**Background**

A research centre rehearses work outside a space station on a flat air-bearing floor, where a floating load moves almost as if weightless. It needs a humanoid robot in a white cloth suit, with two arms, two five-fingered hands, a head with cameras and one anchoring leg, carried on an air-bearing sled. With it the centre will practise climbing along handrails. Its own technicians will look after it with ordinary hand tools.

**Goals**

- Climb hand over hand along oval rails of 35 × 19 mm, with at least 15 N at each fingertip.
- Span at least 2.1 m between the fingertips.
- Lift 9 kg in a hand at full reach, and 11 kg on the end of the outstretched leg.
- Work four hours without a trailing cable or hose, at 36 V and an average of 530 W.
- On a stop command, cut every motor that moves the robot and leave the limbs where they are. Helpers must then be able to move a limb off a trapped person.

**Constraints**

- One robot a year.
- At most 2.3 m from head to foot when stretched out, on a sled at most 2.0 m wide.
- At most 400 kg afloat. The floor's own air line gives 0.3 bar and must be usable for long sessions.
- The practice socket for the foot has a 40 mm bore. Six rounded keys, 11 mm across, stand 2 mm into it, starting just over 20 mm inside its mouth. A locking groove lies 26 mm inside. The foot must stay locked there without power.
- Indoor use, on a clean and smooth but not perfectly flat floor.
- Budget: €500,000 for bought parts and shop work.
- The maker is a prototype builder with machining, sheet-metal, welding, polymer, composite, textile and electronics departments. Regional suppliers cast, forge, mould, extrude, cut gears, heat-treat and plate.

**Design reasoning**

**What the floor and the loads ask**

The floor removes friction, not weight: a limb held out level still bears its load. In the hand, 9 kg is 88 N. The palm lies 380 + 345 + 60 = 785 mm from the shoulder, so the load alone asks 69 N m there. With the arm's own weight I estimate 101 N m. At the leg's end, 11 kg acts 350 + 350 + 372 = 1,072 mm from the hip, which is 116 N m. With the heavy leg itself I estimate 263 N m. These two figures set the joint sizes.

**On its back, over three points**

Standing upright, the robot would put its full weight on a leg that should only anchor it. On its side, one arm would be trapped. So it lies face up, with its backpack bolted to a cradle and all limbs free.

The sled is a triangle of steel channel, 40 × 70 × 8 mm, with its pivots on a circle of 620 mm radius. The line through the two leg-side pivots lies 310 mm from the middle. The stretched leg, about 42 kg at 0.54 m beyond that line, and its 11 kg load at 1.26 m give 37 kg m. The sled's own 172 kg gives 53 kg m against them.

**Pads that follow the floor**

Six pads fixed to a rigid frame would not share the load on an uneven floor, because the film is only about 0.06 mm thick. Each corner therefore has a rocker beam with two pads on swivelling studs. A groove round a 184 mm square joins each pad's four orifices. At 0.3 bar that square can bear 0.034 m² × 30 kPa = 1.0 kN. With the limbs drawn in, the heaviest pad carries an estimated 770 N; with the leg and its load stretched out it is nearly 0.9 kN.

Air bottles lose: four hours at 110 l/min is 26,400 litres, or 132 litres of bottle at 200 bar. A 130 W compressor inside the cradle does the work, and has an inlet for the floor's line.

**One joint in four sizes**

Leg, arms and neck need 20 large joints. Planetary gears with 10 minutes of backlash would let the foot wander 3 mm at full stretch. I use strain wave gears with frameless motors, round a hollow shaft for the harness.

One size everywhere would be simpler. But a leg module of about 5 kg at the elbow would alone put 19 N m on the shoulder. So there are four classes of the same design:

| Class | Peak / lasting, N m | Number |
|---|---|---|
| Leg | 271 / 135 | 7 |
| Shoulder | 123 / 75 | 4 |
| Arm | 68 / 34 | 4 |
| Small | 14 / 7 | 5 |

The leg's motor gives 271 / (160 × 0.7) = 2.4 N m, which takes 7.8 A. Hot and at standstill, that needs about 31.5 V of the 36. Its brake holds 3.2 × 160 = 512 N m at the joint.

Housings, caps and gear cases are turned from 6061 aluminium. All of a housing's bearing and motor seats are bored in one chucking, so they share an axis. Output flanges are 7075, rotor shafts stainless steel.

**Yokes instead of single arms**

Each pitch module lies across its limb between two milled 7075 cheeks. A single cheek would leave the whole sideways moment to the output bearing. With a second bearing on the far side, 125 mm away in the leg, 271 N m becomes a pair of 2.2 kN forces. Turned tubes extend the links, and dowels carry torque where friction may not.

**A foot that locks unpowered**

The 7075 probe is 40 mm across, stands 68 mm out of its collar and has six flutes for the socket's keys. Four 6 mm dowels at 13 mm radius pass the foot's torque to the collar: 271 / (4 × 0.013) = 5.2 kN each.

Two square-flanked pins enter the groove. A cam holds them out, so a pull cannot push them in. A self-locking actuator draws the cam back, and springs then retract the pins.

**Fingers driven from the forearm**

Tendons from the forearm would pull up to 420 N each across the wrist, ten to a hand. Twelve flexible shafts carry only torque across it, to leadscrews in the palm. Ten screws pull 1 mm tendons; two swing index and middle finger by rods. At a knuckle, 420 N × 5 mm = 2.1 N m, or 22 N at a fingertip 96 mm away if the knuckle alone had to hold it. The screws should lock themselves, so the fingers have no brakes. With 0.8 mm of lead on 3 mm this takes a friction of about 0.1, which greased bronze hardly exceeds, so it must be tested at 420 N.

Two ball-screw actuators work the wrist together. At the worst corner of the range their effective lever in yaw is 9.5 mm, so they give 650 × 0.0095 = 6.2 N m lasting there, and 10 at peak. The load in the palm asks 5.3 N m; the hand's own weight uses up the rest.

Palms and finger segments are milled from 7075; for one pair of hands, casting patterns don't pay. The wrist and thumb pins are turned from heat-treated steel, and the finger rods are laser-cut from spring steel.

**Trunk, shells and suit with an eye to the budget**

The trunk is a box of aluminium plates, 6 to 15 mm thick, mostly laser-cut. Carbon shells would be lighter, but they carry no load and need laid-up moulds. Vacuum-formed ABS is cheaper. The helmet is printed in nylon powder in three bonded pieces, with no mould at all. The sled uses steel channel and box section, laser- and plasma-cut steel plate, and a few turned pieces.

The suit is quilted cloth shaped over lasts, held on foam collars by hook-and-loop tape, so it comes off for service.

**Power, leads and stopping**

Three 36 V, 20 Ah packs hold 2,160 Wh. Computer, cameras, radios, battery packs, motors, gears and six-axis load cells are bought.

One harness a limb runs through the hollow shafts. Its loose cores twist between two grips instead of looping outside, where they could catch on a rail. Grey hoses run under the frame to the pads.

The stop button or its radio opens two contactors in series. Every motor that moves the robot loses power, and the brakes fall in. A second button, while held, lifts one chosen brake.

**Building and servicing**

The sled is built from the frame down to the pads. The cradle follows, then the trunk skeleton with the first module of each limb in it, then shells and jacket. The leg is added module by module, then neck and head. The arms are built aside and come last. Most modules unplug at a boot or coupler outside their housing; the first of each limb needs its cap off. Hand drivers come out with their forearm covers. Hexagon keys and spanners fit the screws and nuts, but the tendons' slotted ends need a screwdriver notched to clear the cord; whether the tools reach them all is to be tried.

**Check against the brief**

- **9 kg at full reach:** met only briefly. The shoulder's estimated 101 N m is under its peak of 123 but over its lasting 75. The elbow's 36 N m, before the forearm's weight, also exceeds its lasting 34. How long these motors, and the hip's, bear such peaks must be worked out from their heating.
- **11 kg on the leg:** missed at the worst point. A charged battery gives 271 N m against the estimated 263. At 30 V, with a hot motor, only about 258 remain. Both are peaks; the lasting torque is 135. The leg cannot stand under the robot's weight. For the load, the hip's two motors need a winding with a tenth fewer turns of thicker wire, which gives the full 271 N m at 31.5 × 0.9 = 28 V. It takes 7.8 / 0.9 = 8.7 A, so their boards and plugs, made for 8 A, must grow too. That is only 3% over the estimate, so the lift is still to be tested, with hot motors at 30 V.
- **Fingertips, 15 N:** missed with straight fingers. The rods then turn the outer joints faster than the driven one, so index and middle finger give 1.1 N m / (0.051 + 1.8 × 0.023 m) = 12 N, and ring and little finger about 9 N. Half closed, all pass 15 N by calculation, the weakest with 1.1 / 0.060 = 18 N; friction is to be tested. Question to the buyer: is 15 N in the half-closed hand enough? Straight ring and little fingers would need 420 × 15 / 9 = 700 N in their tendons, and larger screws in a palm that is already full.
- **Handrail grip:** to be tested.
- **Foot socket:** probe and pins lie where it asks, and the lock needs no power. But the flutes have the keys' own 11 × 2 mm, without play, and must be cut larger. The buyer must still give the groove's width and depth, for pins 6 mm thick that stand out 3.2 mm. Engagement is to be tested.
- **Four hours at 36 V and 530 W:** just met with new, full packs, 2,160 / 530 = 4.1 h. Nothing is left for ageing, so the packs must grow.
- **Air at 0.3 bar:** to be tested, above all with the leg and its load stretched out.
- **Mass:** met, 363 kg of the 400 allowed, or 392 kg with 9 kg in each hand and 11 kg on the leg.
- **Length, span and sled width:** met, at 2.09 m (at most 2.3), 2.33 m (at least 2.1) and 1.74 m (at most 2.0) with the pads at any angle.
- **Stop and release:** the motors are cut and the brakes hold. The force needed to push a released joint through its gear is to be tested. A closed hand stays closed without power, which is the price of self-locking screws. It could hold a person's hand fast, so cable cutters must hang on the sled and the glove must open by hand over the tendons: once all its tendons are cut, a finger or thumb can be pushed open. The model below has neither this nor the new hip windings with their larger boards and plugs, the larger battery packs or the larger flutes in the probe yet, and must not be released for building without them all.
- **One a year:** met, with formers and lasts as the only shaped tooling.
- **Budget:** not costed; parts and shop work must be priced against the €500,000. The repeated joint design, formed shells, printed helmet and mild steel serve it.

Other weak spots remain. The shoulder housing has only 1 mm between its motor seat and the case screws' threads; the stress there is to be calculated. The outermost flexible shafts bend to an estimated 8.5 mm radius at full wrist yaw; unless their maker allows that, they need a wider path or the wrist less yaw. The controller must hold the wrist to 10 N m, because near the ends of its pitch the full force of both actuators would overload the palm's pivots. Seven stalled leg motors would draw 48 A through a 20 A fuse, so the computer must share out the current.

design.py (build123d, millimetres) builds the pieces and their assembly, and ends with product, the parts list, where each made piece names the folder of its shop programs. Its other words: bodies: what moves as one, the first standing still; joins: how the copies of a body hold; joints: a tree, each at 0 in the pose drawn; loops: pins that close a linkage; couples: gears, screws, belts and cables; followers: pushed along until they touch; springs: their two ends; cables: drawn only; order: each copy with the way it comes from, and how far; show: about six seconds of the product at work; slings: cloth or cord fast to two bodies; yearly: how many are made in a year; spec: the ratings, loads, sizes and flows of such a product; drives: what moves each axis; tools: tool points with their payload; tolerances: datums, sizes and fits that matter, by piece. Part 1 of 7:

FILE: design.py
"""X runs from the foot to the head, z out of the chest; the robot's left side is -y."""
import functools
import math
from collections import defaultdict
from dataclasses import dataclass

from build123d import *


# ---------------------------------------------------------------- skeleton
HIP = (-497, 0, 850)
THIGH, SHIN, FOOT = 350, 350, 372
HIP_BEND, KNEE_BEND, ANKLE_BEND = 87, -92, 80  # backward is positive
SHOULDER_X, SHOULDER_Y, SHOULDER_Z = -45, 250, 915
UPPER_ARM, ARM_OFFSET, FOREARM = 380, 45, 345  # the upper arm stands out from the shoulder by its offset
ARM_DROP = {"left": 3, "right": 8}
ELBOW_BEND, WRIST_BEND = 101, 14
NECK = (215, 0, 930)
NECK_LINK, NECK_LEAN = 124, 14
EYES = (15, 0, 65)  # the helmet's origin from the upper neck axis: forward, left, up

# ---------------------------------------------------------------- standard threads
PITCH = {2: 0.4, 2.5: 0.45, 3: 0.5, 4: 0.7, 5: 0.8, 6: 1, 8: 1.25, 10: 1.5, 12: 1.75, 14: 2, 16: 2, 20: 2.5}
CLEAR = {2: 2.4, 2.5: 2.9, 3: 3.4, 4: 4.5, 5: 5.5, 6: 6.6, 8: 9, 10: 11, 12: 13.5}
HEAD = {2: 3.8, 2.5: 4.5, 3: 5.5, 4: 7, 5: 8.5, 6: 10, 8: 13, 10: 16, 12: 18}  # ISO 4762
KEY = {2: 1.5, 2.5: 2, 3: 2.5, 4: 3, 5: 4, 6: 5, 8: 6, 10: 8, 12: 10}
SUNK = 2.24  # ISO 10642: head over thread
BALL_BEARINGS = {"6805": (25, 37, 7), "6803": (17, 26, 5), "6801": (12, 21, 5)}
LEAD = 0.5  # lead-in chamfer of seats and spigots


# ================================================================ drawing helpers
UP = (Align.CENTER, Align.CENTER, Align.MIN)
DOWN = (Align.CENTER, Align.CENTER, Align.MAX)


def sin(degrees):
    return math.sin(math.radians(degrees))


def cos(degrees):
    return math.cos(math.radians(degrees))


def frame(origin, x, z):
    return Plane(origin, x_dir=x, z_dir=z).location


def circle_of(pcd, count, start=0):
    """Points on a bolt circle."""
    return [(pcd / 2 * cos(start + 360 * k / count), pcd / 2 * sin(start + 360 * k / count)) for k in range(count)]


def outline(corners, plane=Plane.XY):
    """A sketch through corners (u, v), or (u, v, fillet radius)."""
    with BuildSketch(plane) as sketch:
        with BuildLine():
            Polyline(*[tuple(c[:2]) for c in corners], close=True)
        make_face()
        for u, v, radius in (c for c in corners if len(c) == 3):
            fillet(sketch.vertices().sort_by_distance((u, v, 0))[0], radius)
    return sketch.sketch


def half_section(*corners):
    """The half section of a turned piece, from corners (diameter, z) or (diameter, z, chamfer)."""
    points, drawn = [Vector(c[0] / 2, c[1]) for c in corners], []
    for k, (corner, here) in enumerate(zip(corners, points)):
        sides = (points[k - 1], points[(k + 1) % len(points)]) if len(corner) == 3 else ()
        drawn += [here + (side - here).normalized() * corner[2] for side in sides] or [here]
    return outline([(p.X, p.Y) for p in drawn], Plane.XZ)


def ring_section(bore, outside, start, end, edge=0.3):
    return half_section((bore, start, edge), (outside, start, edge), (outside, end, edge), (bore, end, edge))


@dataclass
class Hole:
    """A line of the hole table. Its frame stands on the mouth, z out of the piece."""
    at: Location
    d: float
    depth: float
    thread: bool = False
    through: bool = False
    countersink: float = 0


HOLE_TABLE = []


def cut_cylinders(face, points, d, depth):
    with Locations(*[face.location * Pos(*p) for p in points]):
        Cylinder(d / 2, depth, align=DOWN, mode=Mode.SUBTRACT)


def drill(face, points, d, depth, **kind):
    """Holes into a face: a plane whose normal points out of the piece."""
    cut_cylinders(face, points, d, depth)
    HOLE_TABLE.extend(Hole(face.location * Pos(*p), d, depth, **kind) for p in points)


def tap(face, points, m, depth, through=False):
    """Tapped holes; a blind one is drilled two pitches deeper."""
    drill(face, points, m, depth, thread=True, through=through)
    if not through:
        cut_cylinders(face, points, tap_drill(m), depth + 2 * PITCH[m])


def tap_drill(m):
    return round(m - PITCH[m], 2) if m < 4 else round(m - PITCH[m] + 0.01, 1)


def counterbore(face, points, m, depth, sunk=None):
    drill(face, points, CLEAR[m], depth)
    drill(face, points, HEAD[m] + (0.5 if m < 5 else 1), sunk or m)


def countersink(face, points, m, depth):
    drill(face, points, CLEAR[m], depth, countersink=SUNK * m)
    with Locations(*[face.location * Pos(*p) for p in points]):
        Cone(CLEAR[m] / 2, SUNK * m / 2, (SUNK * m - CLEAR[m]) / 2, align=DOWN, mode=Mode.SUBTRACT)


def top(z):
    return Plane.XY.offset(z)


def underside(z):
    """A face that looks down; its x is the piece's, its y the piece's -y."""
    return Plane((0, 0, z), x_dir=(1, 0, 0), z_dir=(0, 0, -1))


def radial(d, angle, z):
    """The plane that touches a diameter at this angle; its y runs along the axis."""
    return Plane((d / 2 * cos(angle), d / 2 * sin(angle), z), x_dir=(-sin(angle), cos(angle), 0), z_dir=(cos(angle), sin(angle), 0))


def female(face, points, m, depth):
    """The tapped holes of a bought unit, as the parts list states them."""
    return [{"male": False, "d": m, "pitch": PITCH[m], "from": list(face.from_local_coords((*p, 0))), "to": list(face.from_local_coords((*p, -depth)))} for p in points]


def male(m, start, end):
    return [{"male": True, "d": m, "pitch": PITCH[m], "from": list(start), "to": list(end)}]


# ================================================================ suit
# Each cover is two quilted panels, shaped over a last and sewn together along its outline.
# A row is one section: the two points where it meets the seam, the panel's height there, and how full it is (2: an ellipse).
# A fold is a ridge or crease in the cloth: from, to, height, half width.
CLOTH = 2
SEAM, SEAM_SLOPE = 4.5, 0.32  # stitching draws the quilt into a furrow: its half width, and how steep its sides are


@dataclass(frozen=True)
class Cover:
    rows: tuple
    folds: tuple = ()
    closed: bool = False  # the last row is sewn shut
    step: float = 9
    ruled: bool = False
    seam: float = 0  # a seam along the panel, in degrees round its sections
    rings: tuple = ()  # seams across it, by the number of the row


HIP_COVER = Cover(  # from the hip axis
    ((110, 202, 110, -108, 128, 2.3), (57, 178, 105, -109, 124, 2.3), (3, 147, 101, -112, 120, 2.3), (-58, 94, 98, -117, 116, 2.3), (-82, 48, 97, -121, 113, 2.3),
     (-106, 28, 97, -125, 117, 2.3), (-129, -50, 98, -133, 116, 2.3), (-136, -105, 99, -141, 116, 2.3), (-120, -150, 101, -150, 112, 2.3)),
    ((-70, 75, 80, -20, -7, 9), (-100, 25, 60, 10, 7, 9), (-105, 10, 20, -10, -6, 8), (-15, 15, 85, -85, 8, 10), (-10, -20, 30, -130, -6, 9), (-125, -90, -30, -50, 6, 10), (-110, -135, 70, -118, -5, 8)), seam=80, rings=(5.2,))
KNEE_COVER = Cover(  # from the knee axis
    ((123, 197, -93, 197, 110, 2.3), (127, 150, -87, 178, 112, 2.3), (130, 95, -83, 160, 113, 2.3), (128, 62, -83, 149, 108, 2.3), (129, 30, -85, 140, 113, 2.3), (106, -53, -90, 132, 114, 2.3),
     (51, -128, -99, 128, 114, 2.3), (0, -136, -108, 128, 110, 2.3), (-47, -154, -119, 130, 112, 2.3), (-107, -122, -135, 133, 111, 2.3), (-152, -92, -152, 135, 110, 2.3)),
    ((-60, 45, 125, 72, -4, 10), (-40, 20, 20, -40, 9, 10), (20, -40, 110, 30, 8, 10), (-145, 90, -40, -40, 8, 10), (-40, -55, 100, -45, -7, 9), (-135, 30, -60, -75, -7, 9), (-70, -90, 60, -85, 7, 9), (-70, 170, 100, 185, 5, 9)),
    seam=80, rings=(3.5,))
SHIN_COVER = Cover(  # from the knee axis
    ((-155, -89, -155, 136, 110, 2.3), (-165, -85, -165, 136, 109, 2.3), (-182, -71, -182, 137, 106, 2.3), (-203, -59, -203, 139, 106, 2.3), (-220, -43, -220, 130, 101, 2.4), (-231, -37, -231, 125, 98, 2.4)),
    ((-205, 115, -160, 70, 6, 8), (-205, 20, -165, -30, -5, 8)), step=6, seam=82)
ANKLE_COVER = Cover(  # from the ankle axis
    ((116, 94, 116, -68, 98, 2.4), (70, 96, 99, -67, 100, 2.4), (24, 99, 86, -68, 103, 2.4), (-28, 92, 78, -72, 104, 2.4), (-68, 70, 72, -76, 108, 2.6), (-95, 20, 68, -80, 112, 3),
     (-103, -35, 65, -85, 111, 3.1), (-112, -90, 63, -90, 101, 2.4)),
    ((-35, 70, 20, 10, -5, 8), (-75, 35, 5, -20, 6, 8), (-90, -10, -5, -50, -4, 8), (20, 10, 92, 25, 6, 9), (40, -10, 92, -45, -4, 8), (10, 85, 45, 25, 5, 9), (-95, -55, -20, -80, 5, 8)), seam=90, rings=(3, 5))
FOOT_COVER = Cover(  # from the ankle axis; it clears the foot's roll module
    ((-112, -93, 61, -93, 101, 2.4), (-113, -122, 46, -122, 97, 2.4), (-112, -148, 38, -148, 92, 2.4), (-111, -176, 28, -176, 77, 2.1), (-106, -203, 11, -203, 62, 2)),
    ((-95, -110, -50, -165, 5, 8), (20, -110, -35, -170, 5, 8)), seam=80, rings=(1.7,))
NECK_COVER = Cover(  # from the lower neck axis
    ((-58, 80, -58, -95, 86, 2.1), (-38, 80, -38, -92, 82, 2.1), (-20, 92, -20, -86, 88, 2.1), (-2, 85, -2, -82, 81, 2.1), (18, 112, 18, -88, 89, 2.1), (38, 102, 38, -94, 86, 2.1), (52, 98, 52, -72, 76, 2.2), (72, 92, 72, -58, 71, 2.3)),
    ((-50, 15, 25, -20, -5, 7), (10, 70, 30, -30, 6, 8)), step=6, seam=92)
NAPE_COVER = Cover(  # from the helmet's origin, along its height
    ((-122, 78, -122, -78, 52, 2.4), (-100, 84, -100, -84, 63, 2.4), (-70, 86, -70, -86, 68, 2.4), (-30, 84, -30, -84, 70, 2.4), (8, 80, 8, -80, 72, 2.3)))
JACKET = Cover(  # from the shoulder axis; it is cut open at the back and at the armhole
    ((-340, 151, -340, -215, 151, 2.7), (-235, 189, -235, -215, 165, 2.7), (-140, 203, -140, -210, 173, 2.7), (-95, 209, -95, -195, 181, 2.7), (-50, 217, -50, -184, 192, 2.7), (20, 223, 20, -180, 196, 2.7),
     (75, 219, 75, -165, 188, 2.7), (115, 204, 115, -150, 172, 2.7), (165, 156, 165, -118, 134, 2.5), (188, 120, 188, -98, 110, 2.3), (200, 97, 200, -82, 88, 2.1)),
    ((-110, 205, -40, 130, -5, 10), (-185, 190, -120, 60, -4, 10), (-122, 70, -70, 132, 3, 9), (-70, 132, 20, 154, 3, 9), (20, 154, 105, 112, 3, 9)), step=12, rings=(2.2, 3.6))
JACKET_BACK, ARMHOLE = -125, 180
SHOULDER_COVER = Cover(  # from the elbow axis, y along the forearm
    ((241, 123, 241, -76, 196, 3.4), (267, 141, 267, -76, 195, 3.3), (297, 164, 297, -75, 191, 2.8), (335, 184, 335, -72, 185, 2.6), (368, 194, 368, -66, 178, 2.5), (405, 190, 405, -58, 165, 2.4),
     (431, 179, 431, -47, 150, 2.4), (460, 148, 460, -24, 120, 2.3), (476, 116, 476, 0, 86, 2.2), (484, 92, 484, 20, 52, 2.1)),
    ((345, 150, 300, 0, -7, 9), (370, 140, 345, -20, 7, 10), (325, 130, 255, 30, 6, 9), (290, -10, 380, -45, -5, 9), (398, 160, 402, -20, -4, 7)), closed=True, step=8, rings=(3.8,))
SLEEVE = Cover(  # from the elbow axis, y along the forearm
    ((238, -76, 238, 117, 85, 2.5), (190, -78, 190, 99, 83, 2.4), (140, -78, 140, 88, 80, 2.3), (90, -74, 110, 85, 79, 2.3), (40, -77, 93, 85, 79, 2.3), (0, -77, 84, 87, 81, 2.4),
     (-44, -62, 79, 90, 85, 2.7), (-73, -22, 76, 94, 88, 2.9), (-95, 45, 74, 101, 84, 2.6), (-87, 90, 73, 110, 78, 2.3), (-82, 120, 73, 120, 76, 2.2)),
    ((-70, 85, 20, 60, -5, 7), (20, 60, 110, 5, 6, 8), (20, 45, -35, -20, -4, 8), (105, 75, 100, -60, 4, 7), (40, 10, 25, -55, 5, 8), (150, 55, 225, 0, -5, 9), (130, -30, 230, -40, 5, 10)),
    step=8, seam=95, rings=(2.4, 3.8, 8.7))
GAUNTLET = Cover(  # from the elbow axis, y along the forearm
    ((-82, 123, 73, 123, 76, 2.1), (-80, 170, 72, 170, 74, 2.1), (-82, 215, 70, 215, 75, 2.1), (-81, 232, 70, 232, 75, 2.1), (-72, 246, 65, 246, 69, 2.1), (-53, 296, 53, 296, 56, 2.2), (-44, 328, 42, 328, 49, 2.4), (-44, 341, 41, 341, 49, 2.5)),
    ((5, 130, 0, 225, 4, 8), (-45, 135, -55, 215, -3, 9)), step=7, seam=90, rings=(2.5,))
GLOVE_BACK = Cover(  # from the wrist, y along the hand
    ((-43, 5, 43, 5, 37, 3), (-50, 22, 50, 22, 38.5, 3), (-54, 40, 54, 40, 35, 3), (-55, 62, 55, 62, 29, 3.2), (-54, 82, 54, 82, 28.5, 4), (-52, 104, 52, 104, 29.5, 5)),
    ((-35, 20, 35, 30, 2, 5), (-40, 52, 30, 44, 1.5, 4), (-35, 66, 40, 74, 1.5, 4)), step=5)
GLOVE_PALM = Cover(
    ((-43, 5, 43, 5, 32, 3), (-50, 22, 50, 22, 38, 3.3), (-54, 40, 54, 40, 47, 4), (-55, 62, 55, 62, 50, 4.4), (-54, 82, 54, 82, 53, 5.2)),
    ((-35, 30, 35, 16, 2, 5), (-40, 48, 40, 58, 2, 4)), step=5)


def stations(length, count, seams):
    """Even steps along a length, with three close ones at each seam; and which of them lie on a seam."""
    even = [i * length / count for i in range(count + 1)]
    places = sorted([s for s in even if all(abs(s - seam) > SEAM + length / count / 2 for seam in seams)] + [seam + side * SEAM for seam in seams for side in (-1, 0, 1)])
    return places, [places.index(seam) for seam in seams]


def row_runs(rows):
    return [max(math.dist(a[0:2], b[0:2]), math.dist(a[2:4], b[2:4]), abs(a[4] - b[4])) for a, b in zip(rows, rows[1:])]


def row_stations(rows, step, rings):
    runs = row_runs(rows)
    return stations(sum(runs), round(sum(runs) / step), [sum(runs[:int(row)]) + row % 1 * runs[int(row)] for row in rings])


def between_creases(count, seams):
    """The first and last station of each smooth stretch."""
    ends = [0, *[seam + side for seam in seams for side in (-1, 0, 1)], count - 1]
    return list(zip(ends, ends[1:]))


def along_rows(rows, step, rings=()):
    """Rows at even steps on a smooth curve through the given ones."""
    runs = row_runs(rows)
    rates = [[(v - u) / h for u, v in zip(a, b)] for a, b, h in zip(rows, rows[1:], runs)]
    slopes = [rates[0], *([2 * p * q / (p + q) if p * q > 0 else 0 for p, q in zip(a, b)] for a, b in zip(rates, rates[1:])), rates[-1]]
    out = []
    for s in row_stations(rows, step, rings)[0]:
        k = 0
        while k < len(runs) - 1 and s > runs[k]:
            s, k = s - runs[k], k + 1
        t, h = s / runs[k], runs[k]
        out.append([(1 + 2 * t) * (1 - t) ** 2 * a + t * (1 - t) ** 2 * h * p + t * t * (3 - 2 * t) * b + t * t * (t - 1) * h * q for a, b, p, q in zip(rows[k], rows[k + 1], slopes[k], slopes[k + 1])])
    return out


def fold_height(folds, x, y):
    total = 0
    for x0, y0, x1, y1, height, width in folds:
        t = min(max(((x - x0) * (x1 - x0) + (y - y0) * (y1 - y0)) / ((x1 - x0) ** 2 + (y1 - y0) ** 2), 0), 1)
        total += height * (0.4 + 0.6 * sin(180 * t)) * math.exp(-(math.hypot(x - x0 - t * (x1 - x0), y - y0 - t * (y1 - y0)) / width) ** 2 / 2)
    return total


def ways(row):
    """Round a section, at each of its points."""
    return [Vector(0, 0, 1), *[(after - before).normalized() for before, after in zip(row, row[2:])], Vector(0, 0, -1)]


def inwards(row):
    square = (row[-1] - row[0]).cross(Vector(0, 0, 1)).normalized()
    return [way.cross(square) for way in ways(row)]


def section_curve(points, parameters, seams):
    """It leaves the seam's plane square, and comes back to it so."""
    edges, last = [], len(points) - 1
    for a, b in between_creases(len(points), seams):
        start, end = ((points[k + 1] - points[k]) / (parameters[k + 1] - parameters[k]) for k in (a, b - 1))
        tangents = [Vector(0, 0, start.length) if a == 0 else start, Vector(0, 0, -end.length) if b == last else end]
        edges.append(Edge.make_spline(points[a:b + 1], tangents, parameters=parameters[a:b + 1], scale=False) if b - a > 1 else Edge.make_line(points[a], points[b]))
    return edges


@functools.cache
def panel_curves(cover, wall=CLOTH, count=26):
    """The outer and the inner curve of each section of a panel, as lists of edges."""
    grid, girth, rings = [], math.pi * cover.rows[0][4], row_stations(cover.rows, cover.step, cover.rings)[1]
    columns, seams = stations(girth, count, [girth * cover.seam / 180] if cover.seam else [])
    last = len(columns) - 1
    for ax, ay, bx, by, height, n in along_rows(cover.rows, cover.step, cover.rings):
        grid.append([])
        for j, along in enumerate(columns):
            c, s = cos(180 * along / girth), sin(180 * along / girth) * (0 < j < last)
            r = (abs(c) ** n + s ** n) ** (-1 / n)
            x, y = (ax + bx + (ax - bx) * r * c) / 2, (ay + by + (ay - by) * r * c) / 2
            grid[-1].append(Vector(x, y, r * s * (height + fold_height(cover.folds, x, y))))
    for i in rings:
        grid[i] = [point + inward * SEAM_SLOPE * (point - before).length for point, inward, before in zip(grid[i], inwards(grid[i]), grid[i - 1])]
    for row in (row for i, row in enumerate(grid) if i not in rings):
        for j in seams:
            row[j] += inwards(row)[j] * SEAM_SLOPE * (row[j] - row[j - 1]).length
    curves = []
    for i, row in enumerate(grid):
        inner = []
        for point, way, inward, before, after in zip(row, ways(row), inwards(row), grid[max(i - 1, 0)], grid[min(i + 1, len(grid) - 1)]):
            inner.append(point + inward * (wall / max(abs(way.cross(after - before).normalized().dot(inward)), 0.2)))
        curves.append([section_curve(points, [count * along / girth for along in columns], seams) for points in (row, inner)])
    return curves


def loft_along(cover, sections):
    """Inside BuildPart: a cover's sections, lofted from crease to crease."""
    for a, b in between_creases(len(sections), row_stations(cover.rows, cover.step, cover.rings)[1]):
        add(Solid.make_loft(sections[a:b + 1], cover.ruled or b - a == 1), clean=False)


def arch(curve):
    """A section's curve, closed along the seam's plane."""
    return Wire([*curve, Edge.make_line(curve[-1] @ 1, curve[0] @ 0)])


@functools.cache
def panel(cover, wall=CLOTH):
    curves = panel_curves(cover, wall)
    with BuildPart() as part:
        loft_along(cover, [Wire([*outer, Edge.make_line(outer[-1] @ 1, inner[-1] @ 1), *inner[::-1], Edge.make_line(inner[0] @ 0, outer[0] @ 0)]) for outer, inner in curves])
        if cover.closed:
            outer, inner = curves[-1]
            add(Solid.make_loft([arch(outer), arch(inner).translate((outer[0] @ 0 - outer[-1] @ 1).normalized().cross(Vector(0, 0, wall)))]))
    return part.part


def mirrored(piece, plane=Plane.XY):
    with BuildPart() as part:
        add(mirror(piece, plane, mode=Mode.PRIVATE))
    return part.part


@functools.cache
def make_jacket_left():
    with BuildPart() as part:
        add(panel(JACKET))
        split(bisect_by=Plane.XZ.offset(-JACKET_BACK), keep=Keep.BOTTOM)
        split(bisect_by=top(ARMHOLE), keep=Keep.BOTTOM)
    return part.part


def make_shoulder_gusset():
    """Closes the shoulder cover toward the jacket, round the shoulder's roll module."""
    rows = along_rows(SHOULDER_COVER.rows, SHOULDER_COVER.step)[::2]
    with BuildPart() as part:
        extrude(outline([r[0:2] for r in rows] + [r[2:4] for r in rows[::-1]]), CLOTH, dir=(0, 0, 1))
        drill(top(CLOTH), [(UPPER_ARM * sin(ELBOW_BEND), -UPPER_ARM * cos(ELBOW_BEND))], SHOULDER.outside + 4, CLOTH)
    return part.part


WAIST_X = SHOULDER_X + JACKET.rows[0][0]


def make_waist_panel():
    """Closes the jacket round the hip cover; x is the robot's y, y its height over the shoulders."""
    _, high, _, low, half, n = JACKET.rows[0]
    middle, reach = (high + low) / 2, (high - low) / 2
    edge = [(half * abs(cos(a)) ** (2 / n), middle + reach * math.copysign(abs(sin(a)) ** (2 / n), a)) for a in range(-20, 90, 5)]
    edge = [(PACK_BAND / 2, -195), (PACK_BAND / 2, JACKET_BACK - 10), *edge]
    with BuildPart() as part:
        extrude(outline(edge + [(0, high)] + [(-x, y) for x, y in edge[::-1]]), CLOTH, dir=(0, 0, 1))
        drill(top(CLOTH), [(0, HIP[2] - SHOULDER_Z)], 160, CLOTH)
    return part.part


# The backpack, from the shoulder axis: a wedge whose long side lies on the cradle.
PACK_SLOPE, PACK_POINT = 41, (-254, -456)
PACK_BAND, PACK_SIDE, PACK_EDGE, PACK_DRAFT = 260, 50, 18, 3
PACK_FRONT = JACKET.rows[0][0] + CLOTH
PACK_HEEL, PACK_TIP_R, PACK_HEEL_R, PACK_TOP_R = -345, 40, 70, 26
PACK_TOP_X = PACK_POINT[0] + (JACKET_BACK - PACK_POINT[1]) / math.tan(math.radians(PACK_SLOPE))
PACK_CORNERS = ((PACK_FRONT, JACKET_BACK, PACK_TOP_R), (PACK_FRONT, PACK_HEEL, PACK_HEEL_R), (*PACK_POINT, PACK_TIP_R), (PACK_TOP_X, JACKET_BACK, PACK_TOP_R))
PACK_FOLDS = ((-312, -154, -312, -330, 2.5, 6), (-298, -152, -228, -214, 4, 14), (-298, -226, -254, -208, 2.5, 10), (-218, -188, -118, -288, 2.5, 6), (-298, -338, -252, -396, 3, 14))  # from, to, height, radius
PACK_VENT, MESH = ((-212, -172, 4), (-99, -285, 4), (10, -176, 4), (-18, -148), (-188, -148)), 1


def pack_body(inset, below=0, draft=0.3, folds=()):
    """The side of the backpack, so far inside its cloth."""
    with BuildPart() as part:
        with BuildSketch(top(-below)):
            add(outline(PACK_CORNERS))
            if inset:
                offset(amount=below * sin(draft) - inset)
        extrude(amount=PACK_SIDE - inset + below, taper=draft)
        fillet(part.faces().sort_by(Axis.Z)[-1].edges(), PACK_EDGE - inset)
        for x0, y0, x1, y1, height, radius in folds:  # each rises out of the flat in an arc
            length, along = math.hypot(x1 - x0, y1 - y0), Vector(x1 - x0, y1 - y0).normalized()
            bow = length ** 2 / (8 * height) + height / 2
            axis, spread = Axis(((x0 + x1) / 2, (y0 + y1) / 2, PACK_SIDE + height - bow), (-along.Y, along.X, 0)), math.degrees(0.54 * length / bow)
            with BuildSketch(Plane(axis.position + Vector(0, 0, bow - radius), x_dir=(0, 0, -1), z_dir=along), mode=Mode.PRIVATE) as section:
                Circle(radius - inset)
            revolve(section.sketch.rotate(axis, -spread), axis, 2 * spread)
    return part.part


@functools.cache
def pack_side(inset, wall, draft=0.3, folds=()):
    with BuildPart() as part:
        add(pack_body(inset, 0, draft, folds))
        add(pack_body(inset + wall, 1, draft, folds), mode=Mode.SUBTRACT)
    return part.part


def make_backpack_vent():
    """A panel of mesh, sewn on the backpack's side; cloth and shell behind it are left whole."""
    with BuildPart() as part:
        extrude(outline(PACK_VENT), MESH, dir=(0, 0, 1))
    return part.part


def on_slope(u, v):
    """A point u up the backpack's slope from its point, and v inside it."""
    return PACK_POINT[0] + u * cos(PACK_SLOPE) - v * sin(PACK_SLOPE), PACK_POINT[1] + u * sin(PACK_SLOPE) + v * cos(PACK_SLOPE)


SLOPE = Plane((*PACK_POINT, 0), x_dir=(cos(PACK_SLOPE), sin(PACK_SLOPE), 0), z_dir=(-sin(PACK_SLOPE), cos(PACK_SLOPE), 0))  # z into the pack
BAND_END, BAND_TOP, BAND_EYE = 435, -197, 22
MOUNT_BOLTS = [(u, y) for u in (135, 245) for y in (88, -88)]
BATTERY_U, BATTERY_Y, BATTERY_SCREWS, ACCESS = 190, 117.5, (-65, 65), 16  # their screws are reached through band and cradle
BATTERY_BOLTS = [(BATTERY_U + u, y) for u in BATTERY_SCREWS for y in (-BATTERY_Y, 0, BATTERY_Y)]
BUNDLE_HOLE = (-290, 95, 44)  # height, toward the left, diameter


@dataclass(frozen=True)
class PanelPart:
    """Set into the back plate from outside, over the cradle's top and on the robot's right, where a hand reaches it through the band."""
    at: tuple
    barrel: tuple  # across, long
    flange: int
    pcd: int
    m: int


ISOLATOR, CHARGE_SOCKET, PANEL_FLANGE = PanelPart((402, 97), (34, 48), 54, 44, 4), PanelPart((350, 97), (20, 32), 38, 30, 3), 4
PANEL_PARTS = {"Main isolator": ISOLATOR, "Charge socket": CHARGE_SOCKET}
PANEL_OPENINGS = [(panel_part.at, panel_part.flange + 2) for panel_part in PANEL_PARTS.values()]


def make_backpack_band():
    with BuildPart() as part:
        with BuildSketch():
            add(outline(((PACK_FRONT, 0), *PACK_CORNERS[1:3], on_slope(700, 0))))
            offset(amount=-CLOTH, mode=Mode.SUBTRACT)
            add(outline(((PACK_FRONT - 5, BAND_TOP), (PACK_FRONT - 5, PACK_POINT[1] - 5), on_slope(0, -20), on_slope(BAND_END, -20), on_slope(BAND_END, 20), (PACK_FRONT + 20, BAND_TOP))), mode=Mode.INTERSECT)
        extrude(amount=PACK_BAND / 2, both=True)
        drill(SLOPE.offset(CLOTH), MOUNT_BOLTS, BAND_EYE, CLOTH)
        drill(SLOPE.offset(CLOTH), BATTERY_BOLTS, ACCESS, CLOTH)
        for centre, d in PANEL_OPENINGS:
            drill(SLOPE.offset(CLOTH), [centre], d, CLOTH)
        drill(Plane.YZ.offset(PACK_FRONT + CLOTH), [BUNDLE_HOLE[:2]], BUNDLE_HOLE[2], CLOTH)
    return part.part


BREASTPLATE = Cover(((-325, 130, -325, -130, 80, 2.2), (-235, 149, -235, -149, 114, 2.2), (-140, 158, -140, -158, 128, 2.2), (-50, 168, -50, -168, 142, 2.2), (20, 170, 20, -170, 148, 2.2),
                     (75, 166, 75, -166, 143, 2.2), (115, 153, 115, -153, 127, 2.2), (145, 134, 145, -134, 98, 2.2)), step=20)
BREASTPLATE_Z, BREASTPLATE_RIM, SHELL_WALL = 65, 21, 2.5
RIBS = {"Waist rib": -180, "Chest rib": 90}
FOAM = 10


def make_chest_shell():
    with BuildPart() as part:
        add(panel(BREASTPLATE, SHELL_WALL))
        split(bisect_by=top(BREASTPLATE_RIM))
    return part.part


def rib(x):
    """A foam arch from the chest plate to the shell."""
    _, half, _, _, height, n = min((row for row in along_rows(BREASTPLATE.rows, 1) if abs(row[0] - x) <= FOAM / 2), key=lambda row: row[4])
    a, b = half - SHELL_WALL, height - SHELL_WALL
    start = math.degrees(math.asin((BREASTPLATE_RIM / b) ** (n / 2)))
    with BuildPart() as part:
        with BuildSketch():
            with BuildLine():
                edge = Spline([(a * math.copysign(abs(cos(t)) ** (2 / n), cos(t)), b * sin(t) ** (2 / n)) for t in (start + (90 - start) * k / 8 for k in range(17))])
                Line(edge @ 1, edge @ 0)
            make_face()
            with Locations((0, BREASTPLATE_RIM)):
                SlotOverall(150, 90, mode=Mode.SUBTRACT)
        extrude(amount=FOAM, dir=(0, 0, 1))
    return part.part


def foam_collar(bore, reach):
    """Sits on a link, and carries a cover's two panels on hook-and-loop tape."""
    tip = min(30, bore / 4)
    with BuildPart() as part:
        extrude(lobes((0, 0, bore / 2 + 4), (0, reach - tip, tip), (0, tip - reach, tip)), FOAM)
        drill(top(FOAM), [(0, 0)], bore, FOAM)
    return part.part


COLLARS = {"Thigh collar": (115, 113), "Shin collar": (115, 102), "Ankle collar": (115, 77), "Sleeve collar": (75, 80.2), "Gauntlet collar": (102, 74.5)}
SHELL_PAD, GLOVE_PAD = 60, (12, 10)


def make_shell_pad():
    with BuildPart() as part:
        Cylinder(SHELL_PAD / 2, FOAM, align=UP)
    return part.part


def make_glove_pad():
    with BuildPart() as part:
        Box(*GLOVE_PAD, FOAM, align=UP)
    return part.part


# ================================================================ helmet
# x forward, z up, from the middle of the eye slot. A row: z, back, front, half width, how full the face is (2: an ellipse).
HELMET_ROWS = ((-160, -112, 138, 84, 1.35), (-110, -118, 133, 90, 1.45), (-60, -121, 128, 92, 1.65), (-15, -122, 124, 93, 1.9), (12, -122, 121, 93, 2), (40, -118, 105, 89, 2),
               (64, -108, 85, 79, 2), (85, -92, 62, 65, 2), (102, -72, 37, 47, 2), (113, -50, 12, 28, 2), (118, -30, -10, 9, 2))
HELMET_WALL, HELMET_RELIEF = 9, 5
EYE_SLOT = ((140, -20), (87, -7), (87, 32), (140, 3))
JAW_LINE = ((150, -158), (44, -126), (-60, -106), (-60, 8), (-140, 20), (-140, -170), (150, -170))
CHEEK_SCOOP = ((128, -148), (114, -95, 200), (98, -36, 45), (62, -14, 30), (20, -34), (74, -86, 150))
CHEEK_BLADE, BLADE_RELIEF = ((122, -152), (108, -110), (60, -30), (14, -44), (52, -120, 60)), 2.5  # the ledge under the scoop
EAR_NOTCH = ((12, -42), (-54, -62), (-54, -8))
HELMET_SEAM = ((14, -36), (-6, -18), (-8, 28), (-70, 88), (-72, 86), (-11, 27), (-9, -19), (12, -38))
HELMET_SCREWS, HELMET_SEAT = ((20, 40), (2, 40)), 72
# Sintered in nylon, as a crown and two cheeks that stand askew in the printer's room: the shop has no resin printer
MASK = ((150, -170), (150, -10), (87, 12), (87, 28), (-60, 28), (-60, -170))
CROWN_TURN, CHEEK_TURN = Rot(45, 0, 0), Rot(0, 0, -23)


def helmet_body(inset):
    sections = []
    rows = [(z, back, z, front, half, n) for z, back, front, half, n in HELMET_ROWS]
    rows = along_rows(rows, 14)
    for k, (z, back, _, front, half, n) in enumerate(rows):
        a, b = rows[max(k - 1, 0)], rows[min(k + 1, len(rows) - 1)]
        lean = math.atan2(a[4] - b[4], b[0] - a[0]) * (z > 0)
        side, z = inset * math.cos(lean), z - inset * math.sin(lean)
        middle, reach = (front + back) / 2, (front - back) / 2 - side
        points = []
        for angle in range(0, 360, 15):
            power = n if cos(angle) > 0 else 2
            r = (abs(cos(angle)) ** power + abs(sin(angle)) ** power) ** (-1 / power)
            points.append(Vector(middle + reach * r * cos(angle), (half - side) * r * sin(angle), z))
        sections.append(Wire([Edge.make_spline(points[12:] + points[:12], periodic=True, parameters=list(range(25)))]))
    return Solid.make_loft(sections)


@functools.cache
def helmet():
    with BuildPart() as relief:
        for shape in (CHEEK_SCOOP, EAR_NOTCH):
            extrude(outline(shape, Plane.XZ), 110, both=True)
        add(helmet_body(HELMET_RELIEF), mode=Mode.SUBTRACT)
    with BuildPart() as blade:
        extrude(outline(CHEEK_BLADE, Plane.XZ), 110, both=True)
        add(helmet_body(BLADE_RELIEF), mode=Mode.SUBTRACT)
    with BuildPart() as seam:
        extrude(outline(HELMET_SEAM, Plane.XZ), 110, both=True)
        add(helmet_body(1.5), mode=Mode.SUBTRACT)
    with BuildPart() as room:
        add(helmet_body(HELMET_WALL))
        with Locations(*[(11, side * (HELMET_SEAT + 10), 40) for side in (1, -1)]):
            Box(40, 20, 22, mode=Mode.SUBTRACT)
        with Locations((11, 0, 41)):
            Box(38, 2 * HELMET_SEAT, 22)
    with BuildPart() as part:
        add(helmet_body(0))
        for hollow in (room, relief, blade, seam):
            add(hollow.part, mode=Mode.SUBTRACT)
        for window in (EYE_SLOT, JAW_LINE):
            extrude(outline(window, Plane.XZ), 110, both=True, mode=Mode.SUBTRACT)
        for side in (1, -1):
            face = Plane((0, side * (HELMET_SEAT + 20), 0), x_dir=(1, 0, 0), z_dir=(0, side, 0))
            counterbore(face, [(x, -side * z) for x, z in HELMET_SCREWS], 3, 21, 12)
    return part.part


def make_helmet_crown():
    with BuildPart() as crown:
        add(helmet())
        extrude(outline(MASK, Plane.XZ), 110, both=True, mode=Mode.SUBTRACT)
    with BuildPart() as part:
        add(CROWN_TURN * crown.part)
    return part.part


@functools.cache
def make_helmet_cheek_left():
    with BuildPart() as cheek:
        add(helmet())
        extrude(outline(MASK, Plane.XZ), 110, dir=(0, 1, 0), mode=Mode.INTERSECT)
    with BuildPart() as part:
        add(CHEEK_TURN * cheek.part)
    return part.part


def make_helmet_cheek_right():
    return mirrored(make_helmet_cheek_left(), Plane.XZ)


# ================================================================ joint modules
# One design in four torque classes. z runs from the output flange's face to the cap. All of it is hidden by the suit
@dataclass(frozen=True)
class Module:
    name: str
    torque: tuple  # lasting, stall, N m
    ratio: int
    size: int  # of the strain wave gear
    outside: int
    flat: int  # from the axis to each mounting flat
    pcd: int
    m: float  # the screws of gear case and cap
    flange: tuple  # diameter, thickness, hub, pilot, tube
    flange_screws: tuple  # flexspline: pcd, thread, length; link: pcd, thread; radial: thread, length
    roller: tuple  # crossed roller bearing: width, diameter between its rings
    gear: tuple  # outside, length, circular spline's width, cup, boss thickness, wave generator's width
    bearing: str
    shaft: tuple  # shoulder, bore, shoulder in the housing
    bulkhead: int
    motor: tuple  # outside, bore, length over the windings, length of the stack
    brake: tuple  # outside, length, disc, N m
    rear: tuple  # bore, pcd of the screws of brake and board, the brake's thread, its screw's length, encoder rings
    cap: tuple  # wall, trunnion seat, from the axis to the plug's window, screw length
    pad: tuple  # on the flats: thread, half spacing, rows
    dowels: tuple  # on the flats: diameter, length, rows
    saddle: tuple  # wall, floor, room for the harness, screw length
    cheek: tuple  # thickness, radius at the far end, screw length at the flange
    harness: float  # across its loose PTFE cores, 26 AWG and 0.8 thick, in their thin braid; it has no jacket
    plug: tuple  # of the harness, Harwin Gecko G125: ways, length of its window, the hole that it passes endwise
    leads: tuple  # the motor's: from the axis, the hole that they pass; a Gecko plug is clicked onto their crimped contacts afterwards
    steady: tuple  # the ball bearing on the cable tube: bore, outside, width
    seal: tuple  # the V-ring on the cable tube: height of its section, fitted width

    @property
    def z(self):
        """Where each part begins."""
        at = {"roller": self.flange[1] + 1}
        at["gear"] = at["roller"] + self.roller[0]
        at["bulkhead"] = at["gear"] + self.gear[1]
        at["spline"] = at["bulkhead"] - self.gear[2]
        at["housing"] = at["spline"] - SPIGOT
        at["step"] = at["bulkhead"] + self.bulkhead
        at["front"] = at["bulkhead"] + BEARING_LIP + 1
        at["stator"] = at["front"] + BALL_BEARINGS[self.bearing][2] + 0.5
        at["rear"] = at["stator"] + self.motor[2] + 1
        at["brake"] = at["rear"] + BALL_BEARINGS[self.bearing][2] + BEARING_LIP
        at["encoder"] = at["brake"] + self.brake[1]
        at["board"] = at["encoder"] + ENCODER + ENCODER_FEET
        at["end"] = at["board"] + BOARD_ROOM + self.cap[0]
        at["cap"] = at["end"] - self.m - CAP_GRIP
        return at

    @property
    def centre(self):
        """Of a pitch joint: midway between its cheeks."""
        return (self.z["end"] + 1) / 2

    @property
    def stand(self):
        """From a pitch axis to the flange that carries its saddle."""
        return self.flat + self.saddle[1] + self.saddle[2]


SCREWS, HUB_SCREWS, SPIGOT, BEARING_LIP, CAP_GRIP = 6, 9, 2, 1.5, 2.5
ENCODER, ENCODER_FEET, BOARD, BOARD_ROOM = 8.5, 1.5, 1.6, 16
RING, RING_GAP, BRAKE_PILOT, BRAKE_THREAD = 1.5, 0.5, 3, 6
PLUG_HEIGHT, WINDOW, SEAL_DEPTH, LIP = 7.3, 7, 4, 0.6  # a mated plug; the width of its window in the cap; how deep a rubber part sits there, and its rim
CORES = 1.6  # on a board the cores lie side by side, in two rows
COUPLER, COUPLER_NOSE, COUPLER_FOOT, COUPLER_SCREWS = 30, 4, (8, 2), (-22, -10)  # its length; its end past the outlet; its foot's width and thickness; its screws, from the outlet
FLEX_PILOT, BELL_MOUTH = 2, 1.5  # how far the flange's pilot enters the flexspline; the chamfer where the harness leaves the flange
FIT, PRESS, BOND = 0.03, 0.03, 0.06  # off a pilot, onto a pressed shaft, round a bonded seat
BEARING_FIT = 0.005  # ISO k5: onto the cable tube's journal for its thin ball bearing
SNUG, SNUG_SMALL, RUN, END_ROOM = 0.02, 0.01, 0.03, 0.2  # reamed under a pressed dowel, under a finger's, and over a free one; behind the rotor's floating bearing
LEG = Module("Leg", (135, 271), 160, 32, 124, 58, 100, 5, (90, 14, 56, 28, 16), (42, 6, 30, 72, 6, 5, 12), (14, 72), (110, 22, 10, 80, 4, 8), "6805", (28, 19, 33), 5,
             (85, 53, 26, 13), (78, 14, 58, 3.2), (88, 68, 3, 25, 42), (6, 22, 33, 14), (6, 13, (62, 78, 94)), (6, 16, (62, 105)), (5, 6, 18, 16), (12, 24, 16),
             5.5, (26, 21, 12), (34, 8.5), (15, 21, 3.5), (4, 4.5))
SHOULDER = Module("Shoulder", (75, 123), 160, 25, 98, 46, 75, 4, (66, 12, 44, 22, 10), (33, 5, 25, 53, 5, 5, 12), (12, 58), (85, 17, 7, 63, 3, 6), "6803", (19.5, 12, 23.5), 4,
                  (69, 42, 23, 10), (62, 11, 46, 1.3), (70, 54, 3, 20, 30), (5, 14, 26, 10), (5, 11, (53, 80)), (5, 14, (51, 84)), (6, 6, 14, 14), (9, 19, 14),
                  5.5, (26, 21, 12), (26, 8.5), (9, 14, 3), (3, 4.5))
ARM = Module("Arm", (34, 68), 160, 20, 82, 38, 62, 3, (55, 11, 36, 18, 10), (27, 4, 20, 43, 4, 4, 10), (10, 46), (70, 14, 6, 50, 3, 5), "6803", (19.5, 12, 23.5), 4,
             (50, 30, 22, 14), (52, 10, 36, 0.6), (56, 44, 3, 20, 30), (4.5, 14, 21, 8), (4, 9, (47, 69)), (4, 12, (45, 75)), (4, 5, 14, 12), (8, 16, 10),
             5, (20, 17.5, 11), (21, 5.5), (9, 14, 3), (3, 4.5))
SMALL = Module("Small", (7, 14), 100, 14, 60, 28, 44, 2.5, (38, 9, 24.5, 14, 8), (19, 2.5, 16, 29, 3, 3, 8), (8, 32), (50, 11, 5, 35, 2.5, 4), "6801", (14.5, 9, 18.5), 3,
               (38, 24, 14, 7), (42, 9, 26, 0.25), (47, 32, 3, 20, 24), (4, 10, 17.5, 8), (3, 6, (38, 52)), (3, 10, (37, 56)), (3.5, 4, 11, 10), (7, 12, 10),
               4.5, (16, 15, 10), (15, 5.5), (7, 11, 2.5), (2, 3))
CAP_PCD = {LEG: 100, SHOULDER: 82, ARM: 66, SMALL: 53}
CASE_SCREW = {LEG: 45, SHOULDER: 35, ARM: 30, SMALL: 25}
LIGHTENING = (12, 106, (15, 30, 45))  # down the wall of the leg's housings: diameter, pcd, angles from the axis between the flats
ROOT_DOWEL = {LEG: 24, SHOULDER: 20}  # length of the two dowels, as thick as the screws, that key a limb's first housing to its load cell
# Brake, encoder, board and cap are turned together, by thirds of a turn, to where the harness arrives.
LEAD_ANGLE, LEAD_NOTCH, MOTOR_LEAD, GAUGE_LEAD = 195, 4, {LEG: 3.7, SHOULDER: 3.7, ARM: 2.9, SMALL: 1.9}, 0.6  # where the leads of motor, brake and encoder come up
BOARD_SCREWS, BOARD_THREAD = 30, 2.5
OUT_SOCKET = {LEG: 12, SHOULDER: 12, ARM: 10.8, SMALL: 9.6}  # from the axis: the outgoing cores turn into the hollow shaft in one half circle
HEAVY = (LEG, SHOULDER)  # their boards share a layout
PHASE_CONTACTS = {LEG: 4, SHOULDER: 4, ARM: 2}  # these have a MOSFET bridge and a Gecko motor plug, with so many 2 A contacts and 26 AWG cores a phase
PASSES = {LEG: 15, SHOULDER: 17, ARM: 13, SMALL: 10}  # the amperes that a board hands on at most while its own motor is at its peak
MOTOR_PLUG = dict.fromkeys(HEAVY, (16, -13.5)) | {ARM: (-12.5, -3.5), SMALL: (-12.75, 1.5)}  # on the board
GAUGE_PLUG = dict.fromkeys(HEAVY, (-15.25, 10.25)) | {ARM: (-11.75, 8.5), SMALL: (12.75, -9.25)}


def pad_points(j, first=0):
    return [(side * j.pad[1], row - first) for row in j.pad[2] for side in (1, -1)]


def dowel_points(j, first=0):
    return [(0, row - first) for row in j.dowels[2]]


def engagement(j):
    """Of a screw in a mounting flat."""
    return j.saddle[3] - j.saddle[1]


def lead_point(radius):
    return circle_of(2 * radius, 1, LEAD_ANGLE)[0]


def root_dowels(j):
    return circle_of(CAP_PCD[j], 2, 90)


def boot_height(j):
    """Of a plug's boot over the cap, and of a coupler."""
    return j.harness + 2


def housing(j):
    z = {key: value - j.z["housing"] for key, value in j.z.items()}
    seat, width = BALL_BEARINGS[j.bearing][1:]
    with BuildPart() as part:
        revolve(half_section(
            (j.gear[0], 0, LEAD), (j.outside, 0, 1), (j.outside, z["cap"], 1), (j.rear[0], z["cap"], LEAD), (j.rear[0], z["brake"] + BRAKE_PILOT),
            (j.brake[0], z["brake"] + BRAKE_PILOT, LEAD), (j.brake[0], z["brake"]), (j.shaft[2], z["brake"]),
            (j.shaft[2], z["rear"] + width + END_ROOM), (seat, z["rear"] + width + END_ROOM), (seat, z["rear"], 0.3), (j.motor[0] - 2, z["rear"]), (j.motor[0] - 2, z["rear"] - 1),
            (j.motor[0] + BOND, z["rear"] - 1), (j.motor[0] + BOND, z["step"], 0.3), (j.gear[0], z["step"])), Axis.Z)
        for side in (90, -90):
            flat = radial(2 * j.flat, side, -j.z["housing"])
            with Locations(flat):
                Box(j.outside, 4 * j.z["end"], 10, align=UP, mode=Mode.SUBTRACT)
            tap(flat, pad_points(j), j.pad[0], engagement(j) + 1)
            drill(flat, dowel_points(j), j.dowels[0] - SNUG, j.dowels[1] - j.saddle[1] + 1)
        tap(underside(z["step"]), circle_of(j.pcd, SCREWS), j.m, 2 * j.m + 1.5)
        tap(top(z["cap"]), circle_of(CAP_PCD[j], SCREWS), j.m, 3 * j.m + 1)
        tap(top(z["brake"]), circle_of(j.rear[1], 3), j.rear[2], width + BEARING_LIP, through=True)
        drill(top(z["brake"]), circle_of(2 * j.leads[0], 3, LEAD_ANGLE), j.leads[1], width + BEARING_LIP)
        if j in ROOT_DOWEL:
            drill(top(z["cap"]), root_dowels(j), j.m - SNUG, ROOT_DOWEL[j] / 3 + 1)
        if j == LEG:
            d, pcd, angles = LIGHTENING
            drill(top(z["cap"]), [p for angle in angles for side in (1, -1) for p in circle_of(pcd, 2, side * angle)], d, z["cap"] - z["step"] - 6)
    return part.part


def gear_case(j):
    """Centres the output bearing on the gear, and clamps the circular spline. The faces from that bearing to the housing go together with liquid sealant."""
    end, outside = j.z["spline"] - j.z["roller"], 2 * j.flat - 1
    shoulder = end - SPIGOT - 0.5
    with BuildPart() as part:
        revolve(half_section((j.gear[0], 0, 0.3), (outside, 0, LEAD), (outside, shoulder), (j.gear[0] - FIT, shoulder), (j.gear[0] - FIT, end, LEAD),
                             (j.gear[3] + 3, end, 0.3), (j.gear[3] + 3, j.roller[0]), (j.gear[0], j.roller[0])), Axis.Z)
        drill(top(end), circle_of(j.pcd, SCREWS), CLEAR[j.m], end - j.roller[0])
    return part.part

def bulkhead(j):
    """Carries the rotor's front bearing."""
    seat, width = BALL_BEARINGS[j.bearing][1:]
    end = 1 + BEARING_LIP + width
    with BuildPart() as part:
        revolve(half_section((j.gear[3] + 2, 0), (j.gear[0] - FIT, 0, 0.3), (j.gear[0] - FIT, j.bulkhead, LEAD), (seat + 8, j.bulkhead), (seat + 8, end, LEAD),
                             (seat, end, 0.3), (seat, end - width), (j.shaft[2], end - width), (j.shaft[2], 1), (j.gear[3] + 2, 1)), Axis.Z)
        drill(top(j.bulkhead), circle_of(j.pcd, SCREWS), CLEAR[j.m], j.bulkhead)
    return part.part


def radial_station(j):
    return j.flange[1] / 2 - 0.5


def output_flange(j):
    """One pilot, turned in one pass, centres the output bearing's inner ring and the flexspline on it."""
    (d, thick, hub, pilot, tube), seat, end = j.flange, j.steady[0], j.z["gear"] + FLEX_PILOT
    inner_pcd, inner_m, _, pcd, m, radial_m, length = j.flange_screws
    with BuildPart() as part:
        revolve(half_section((seat, -2.5, BELL_MOUTH), (pilot - FIT, -2.5, LEAD), (pilot - FIT, 0), (d - FIT, 0, LEAD), (d - FIT, thick, LEAD), (hub, thick), (hub, thick + 1),
                             (pilot - FIT, thick + 1), (pilot - FIT, end, 0.3), (tube + 2, end, 0.3), (tube + 2, thick + 5), (seat, thick + 5, 0.3)), Axis.Z)
        tap(top(thick + 1), circle_of(inner_pcd, HUB_SCREWS), inner_m, thick + 1, through=True)
        tap(top(thick), circle_of(pcd, SCREWS, 30), m, thick, through=True)
        for k in range(SCREWS):
            tap(radial(d, 60 * k, radial_station(j)), [(0, 0)], radial_m, length - j.saddle[0] + 1)
    return part.part


def shaft_start(j):
    return j.z["bulkhead"] - j.gear[5]


def rotor_hub(j):
    """The seat of wave generator, brake disc and encoder ring."""
    return BALL_BEARINGS[j.bearing][0] - 1.2


def rotor_shaft(j):
    z = {key: value - shaft_start(j) for key, value in j.z.items()}
    journal, _, width = BALL_BEARINGS[j.bearing]
    hub, end = rotor_hub(j) + PRESS, z["encoder"] + RING_GAP + RING
    with BuildPart() as part:
        revolve(half_section((j.shaft[1], 0), (hub, 0, 0.3), (hub, z["bulkhead"]), (journal, z["bulkhead"], 0.3), (journal, z["front"] + width), (j.shaft[0], z["front"] + width, 0.3),
                             (j.shaft[0], z["rear"], 0.3), (journal, z["rear"]), (journal, z["brake"] + 0.5, 0.3), (hub, z["brake"] + 0.5), (hub, end, 0.3), (j.shaft[1], end)), Axis.Z)
    return part.part


def gauge_station(j):
    """Where the torque gauges' lead enters the cable tube."""
    return j.z["gear"] + j.gear[4] + 0.7


def cable_tube(j):
    """Pressed into the flange up to a shoulder, and carried at its far end by a ball bearing in the encoder head, right beside the output's ring.
    It shields the harness from the rotor. The hole for the gauges' lead is sealed with silicone."""
    d, spigot, journal = j.flange[4], j.steady[0] + SNUG, j.steady[0] + BEARING_FIT
    seat, shoulder, end = j.flange[1] + 5, j.z["encoder"] + 2 * RING_GAP + RING, j.z["encoder"] + ENCODER
    with BuildPart() as part:
        revolve(half_section((d - 2, 0), (spigot, 0, 0.2), (spigot, seat), (d, seat), (d, shoulder), (spigot, shoulder), (spigot, shoulder + RING),
                             (journal, shoulder + RING + RING_GAP), (journal, end, 0.2), (d - 2, end)), Axis.Z)
        drill(radial(d, 180, gauge_station(j)), [(0, 0)], 1.2, 1.5)
    return part.part


def cap(j):
    rim, floor, spigot = j.m + CAP_GRIP, j.m + CAP_GRIP - j.cap[0], j.rear[0] - FIT
    with BuildPart() as part:
        revolve(half_section((j.cap[1], floor), (spigot - 3, floor), (spigot - 3, -SPIGOT), (spigot, -SPIGOT, LEAD), (spigot, 0), (j.outside, 0, LEAD),
                             (j.outside, rim, j.m - 2), (j.cap[1], rim, 0.3)), Axis.Z)
        counterbore(top(rim), circle_of(CAP_PCD[j], SCREWS), j.m, rim)
        with BuildSketch(top(rim)):
            with Locations((0, j.cap[2])):
                SlotOverall(j.plug[1], WINDOW)  # over the board's socket: it guides the plug's boot onto it
        extrude(amount=-j.cap[0], mode=Mode.SUBTRACT)
        if j in ROOT_DOWEL:
            drill(top(rim), root_dowels(j), j.m + RUN, rim)
    return part.part


def trunnion(j):
    journal, _, width = BALL_BEARINGS[j.bearing]
    bore, floor = j.flange[4] - 1, 2 - j.cap[0]
    with BuildPart() as part:
        revolve(half_section((0, -j.cap[0]), (j.cap[1] + PRESS, -j.cap[0], 0.3), (j.cap[1] + PRESS, 0), (j.shaft[0], 0), (j.shaft[0], 1), (journal, 1),
                             (journal, 1 + width, LEAD), (bore, 1 + width, LEAD), (bore, floor), (0, floor)), Axis.Z)
    return part.part


def socket_holes(j, shoulder):
    for k in range(SCREWS):
        countersink(radial(j.flange[0] + 2 * j.saddle[0], 60 * k, shoulder + radial_station(j)), [(0, 0)], j.flange_screws[5], j.saddle[0] + 1)


def saddle(j):
    """Screwed and dowelled to a pitch module's flat; its socket takes the flange of the roll module before it."""
    wall, floor, room, _ = j.saddle
    d, shoulder = j.flange[0], floor + room
    with BuildPart() as part:
        revolve(half_section((0, 0), (d + 2 * wall, 0, 1), (d + 2 * wall, shoulder + j.flange[1], LEAD),
                             (d, shoulder + j.flange[1], LEAD), (d, shoulder), (d - 6, shoulder), (d - 6, floor), (0, floor)), Axis.Z)
        drill(top(floor), pad_points(j, j.centre), CLEAR[j.pad[0]], floor)
        drill(top(floor), dowel_points(j, j.centre), j.dowels[0] + RUN, floor)
        drill(radial(d + 2 * wall, 90, floor + j.plug[2] / 2 + 0.5), [(0, 0)], j.plug[2], wall + 5)
        socket_holes(j, shoulder)
    return part.part


def link_bore(j):
    return j.flange[0] - 2 * (j.flange_screws[6] - j.saddle[0] + 1)


def link_tube(j, length):
    """Carries a roll module's flange further out along the limb."""
    d, wall, bore = j.flange[0], j.saddle[0], link_bore(j)
    with BuildPart() as part:
        revolve(half_section((bore, 0), (d - FIT, 0, LEAD), (d - FIT, length - 2 * wall), (d + 2 * wall, length - wall), (d + 2 * wall, length + j.flange[1], LEAD),
                             (d, length + j.flange[1], LEAD), (d, length), (bore, length)), Axis.Z)
        socket_holes(j, length)
        for k in range(SCREWS):
            tap(radial(d, 60 * k, radial_station(j)), [(0, 0)], j.flange_screws[5], (d - bore) / 2 + 1, through=True)
    return part.part


# ---------------------------------------------------------------- the bought parts of a module
def ring(bore, outside, length, edge=0.3):
    with BuildPart() as part:
        revolve(ring_section(bore, outside, 0, length, edge), Axis.Z)
    return part.part


def stator(j):
    outside, bore, length, stack = j.motor
    head = (length - stack) / 2
    with BuildPart() as part:
        revolve(half_section((bore + 2, 0, 1), (outside - 4, 0, 1), (outside - 4, head), (outside, head), (outside, length, 0.3), (bore + 2, length, 1),
                             (bore + 2, head + stack), (bore, head + stack), (bore, head), (bore + 2, head)), Axis.Z)
    return part.part


def rotor(j):
    return ring(j.shaft[0] + BOND, j.motor[1] - 1, j.motor[3])


def circular_spline(j):
    with BuildPart() as part:
        revolve(ring_section(j.gear[3] + 0.2, j.gear[0], 0, j.gear[2]), Axis.Z)
        drill(top(j.gear[2]), circle_of(j.pcd, SCREWS), CLEAR[j.m], j.gear[2])
    return part.part


def flexspline(j):
    """Bought with a ground pilot bore, and a full bridge of torque gauges on its thin diaphragm."""
    _, length, _, cup, boss, _ = j.gear
    with BuildPart() as part:
        revolve(half_section((j.flange[3], 0, 0.2), (j.flange[2], 0), (j.flange[2], 1), (cup, 1, 0.4), (cup, length), (cup - 1.6, length), (cup - 1.6, 1.8),
                             (j.flange[2], 1.8), (j.flange[2], boss), (j.flange[3], boss)), Axis.Z)
        drill(top(boss), circle_of(j.flange_screws[0], HUB_SCREWS), CLEAR[j.flange_screws[1]], boss)
    return part.part


def wave_generator(j):
    return ring(rotor_hub(j), j.gear[3] - 1.8, j.gear[5])


def roller_outer(j):
    with BuildPart() as part:
        revolve(ring_section(j.roller[1] + 0.1, j.gear[0], 0, j.roller[0]), Axis.Z)
        drill(underside(0), circle_of(j.pcd, SCREWS), CLEAR[j.m], j.roller[0])
        drill(underside(0), circle_of(j.pcd, SCREWS), HEAD[j.m] + 0.3, j.m)
    return part.part


def roller_inner(j):
    with BuildPart() as part:
        revolve(ring_section(j.flange[3], j.roller[1], 0, j.roller[0]), Axis.Z)
        drill(underside(0), circle_of(j.flange_screws[0], HUB_SCREWS), CLEAR[j.flange_screws[1]], j.roller[0])
    return part.part


def lead_notch(j, length):
    """Inside BuildPart: open to the rim, so that the leads are laid in with their plugs on."""
    with BuildSketch() as notch:
        with Locations(lead_point(j.leads[0] + 1 + j.rear[0] / 2)):
            SlotCenterToCenter(j.rear[0], LEAD_NOTCH, rotation=LEAD_ANGLE)
    extrude(notch.sketch, length, mode=Mode.SUBTRACT)


def brake_magnet(j):
    outside, length, disc, _ = j.brake
    bore = BALL_BEARINGS[j.bearing][0] + 1
    with BuildPart() as part:
        revolve(half_section((disc + 1, 0), (outside - FIT, 0, 0.3), (outside - FIT, length, 0.3), (bore, length), (bore, 4.3), (disc + 1, 4.3)), Axis.Z)
        drill(top(length), circle_of(j.rear[1], 3), CLEAR[j.rear[2]], length)
        lead_notch(j, length)
    return part.part


def brake_disc(j):
    return ring(rotor_hub(j), j.brake[2], 3.5)


def brake_screw_seat(j):
    """Over the encoder head's underside: the screws clamp its metal case and the brake to the housing."""
    return j.rear[3] - BRAKE_THREAD - j.brake[1]
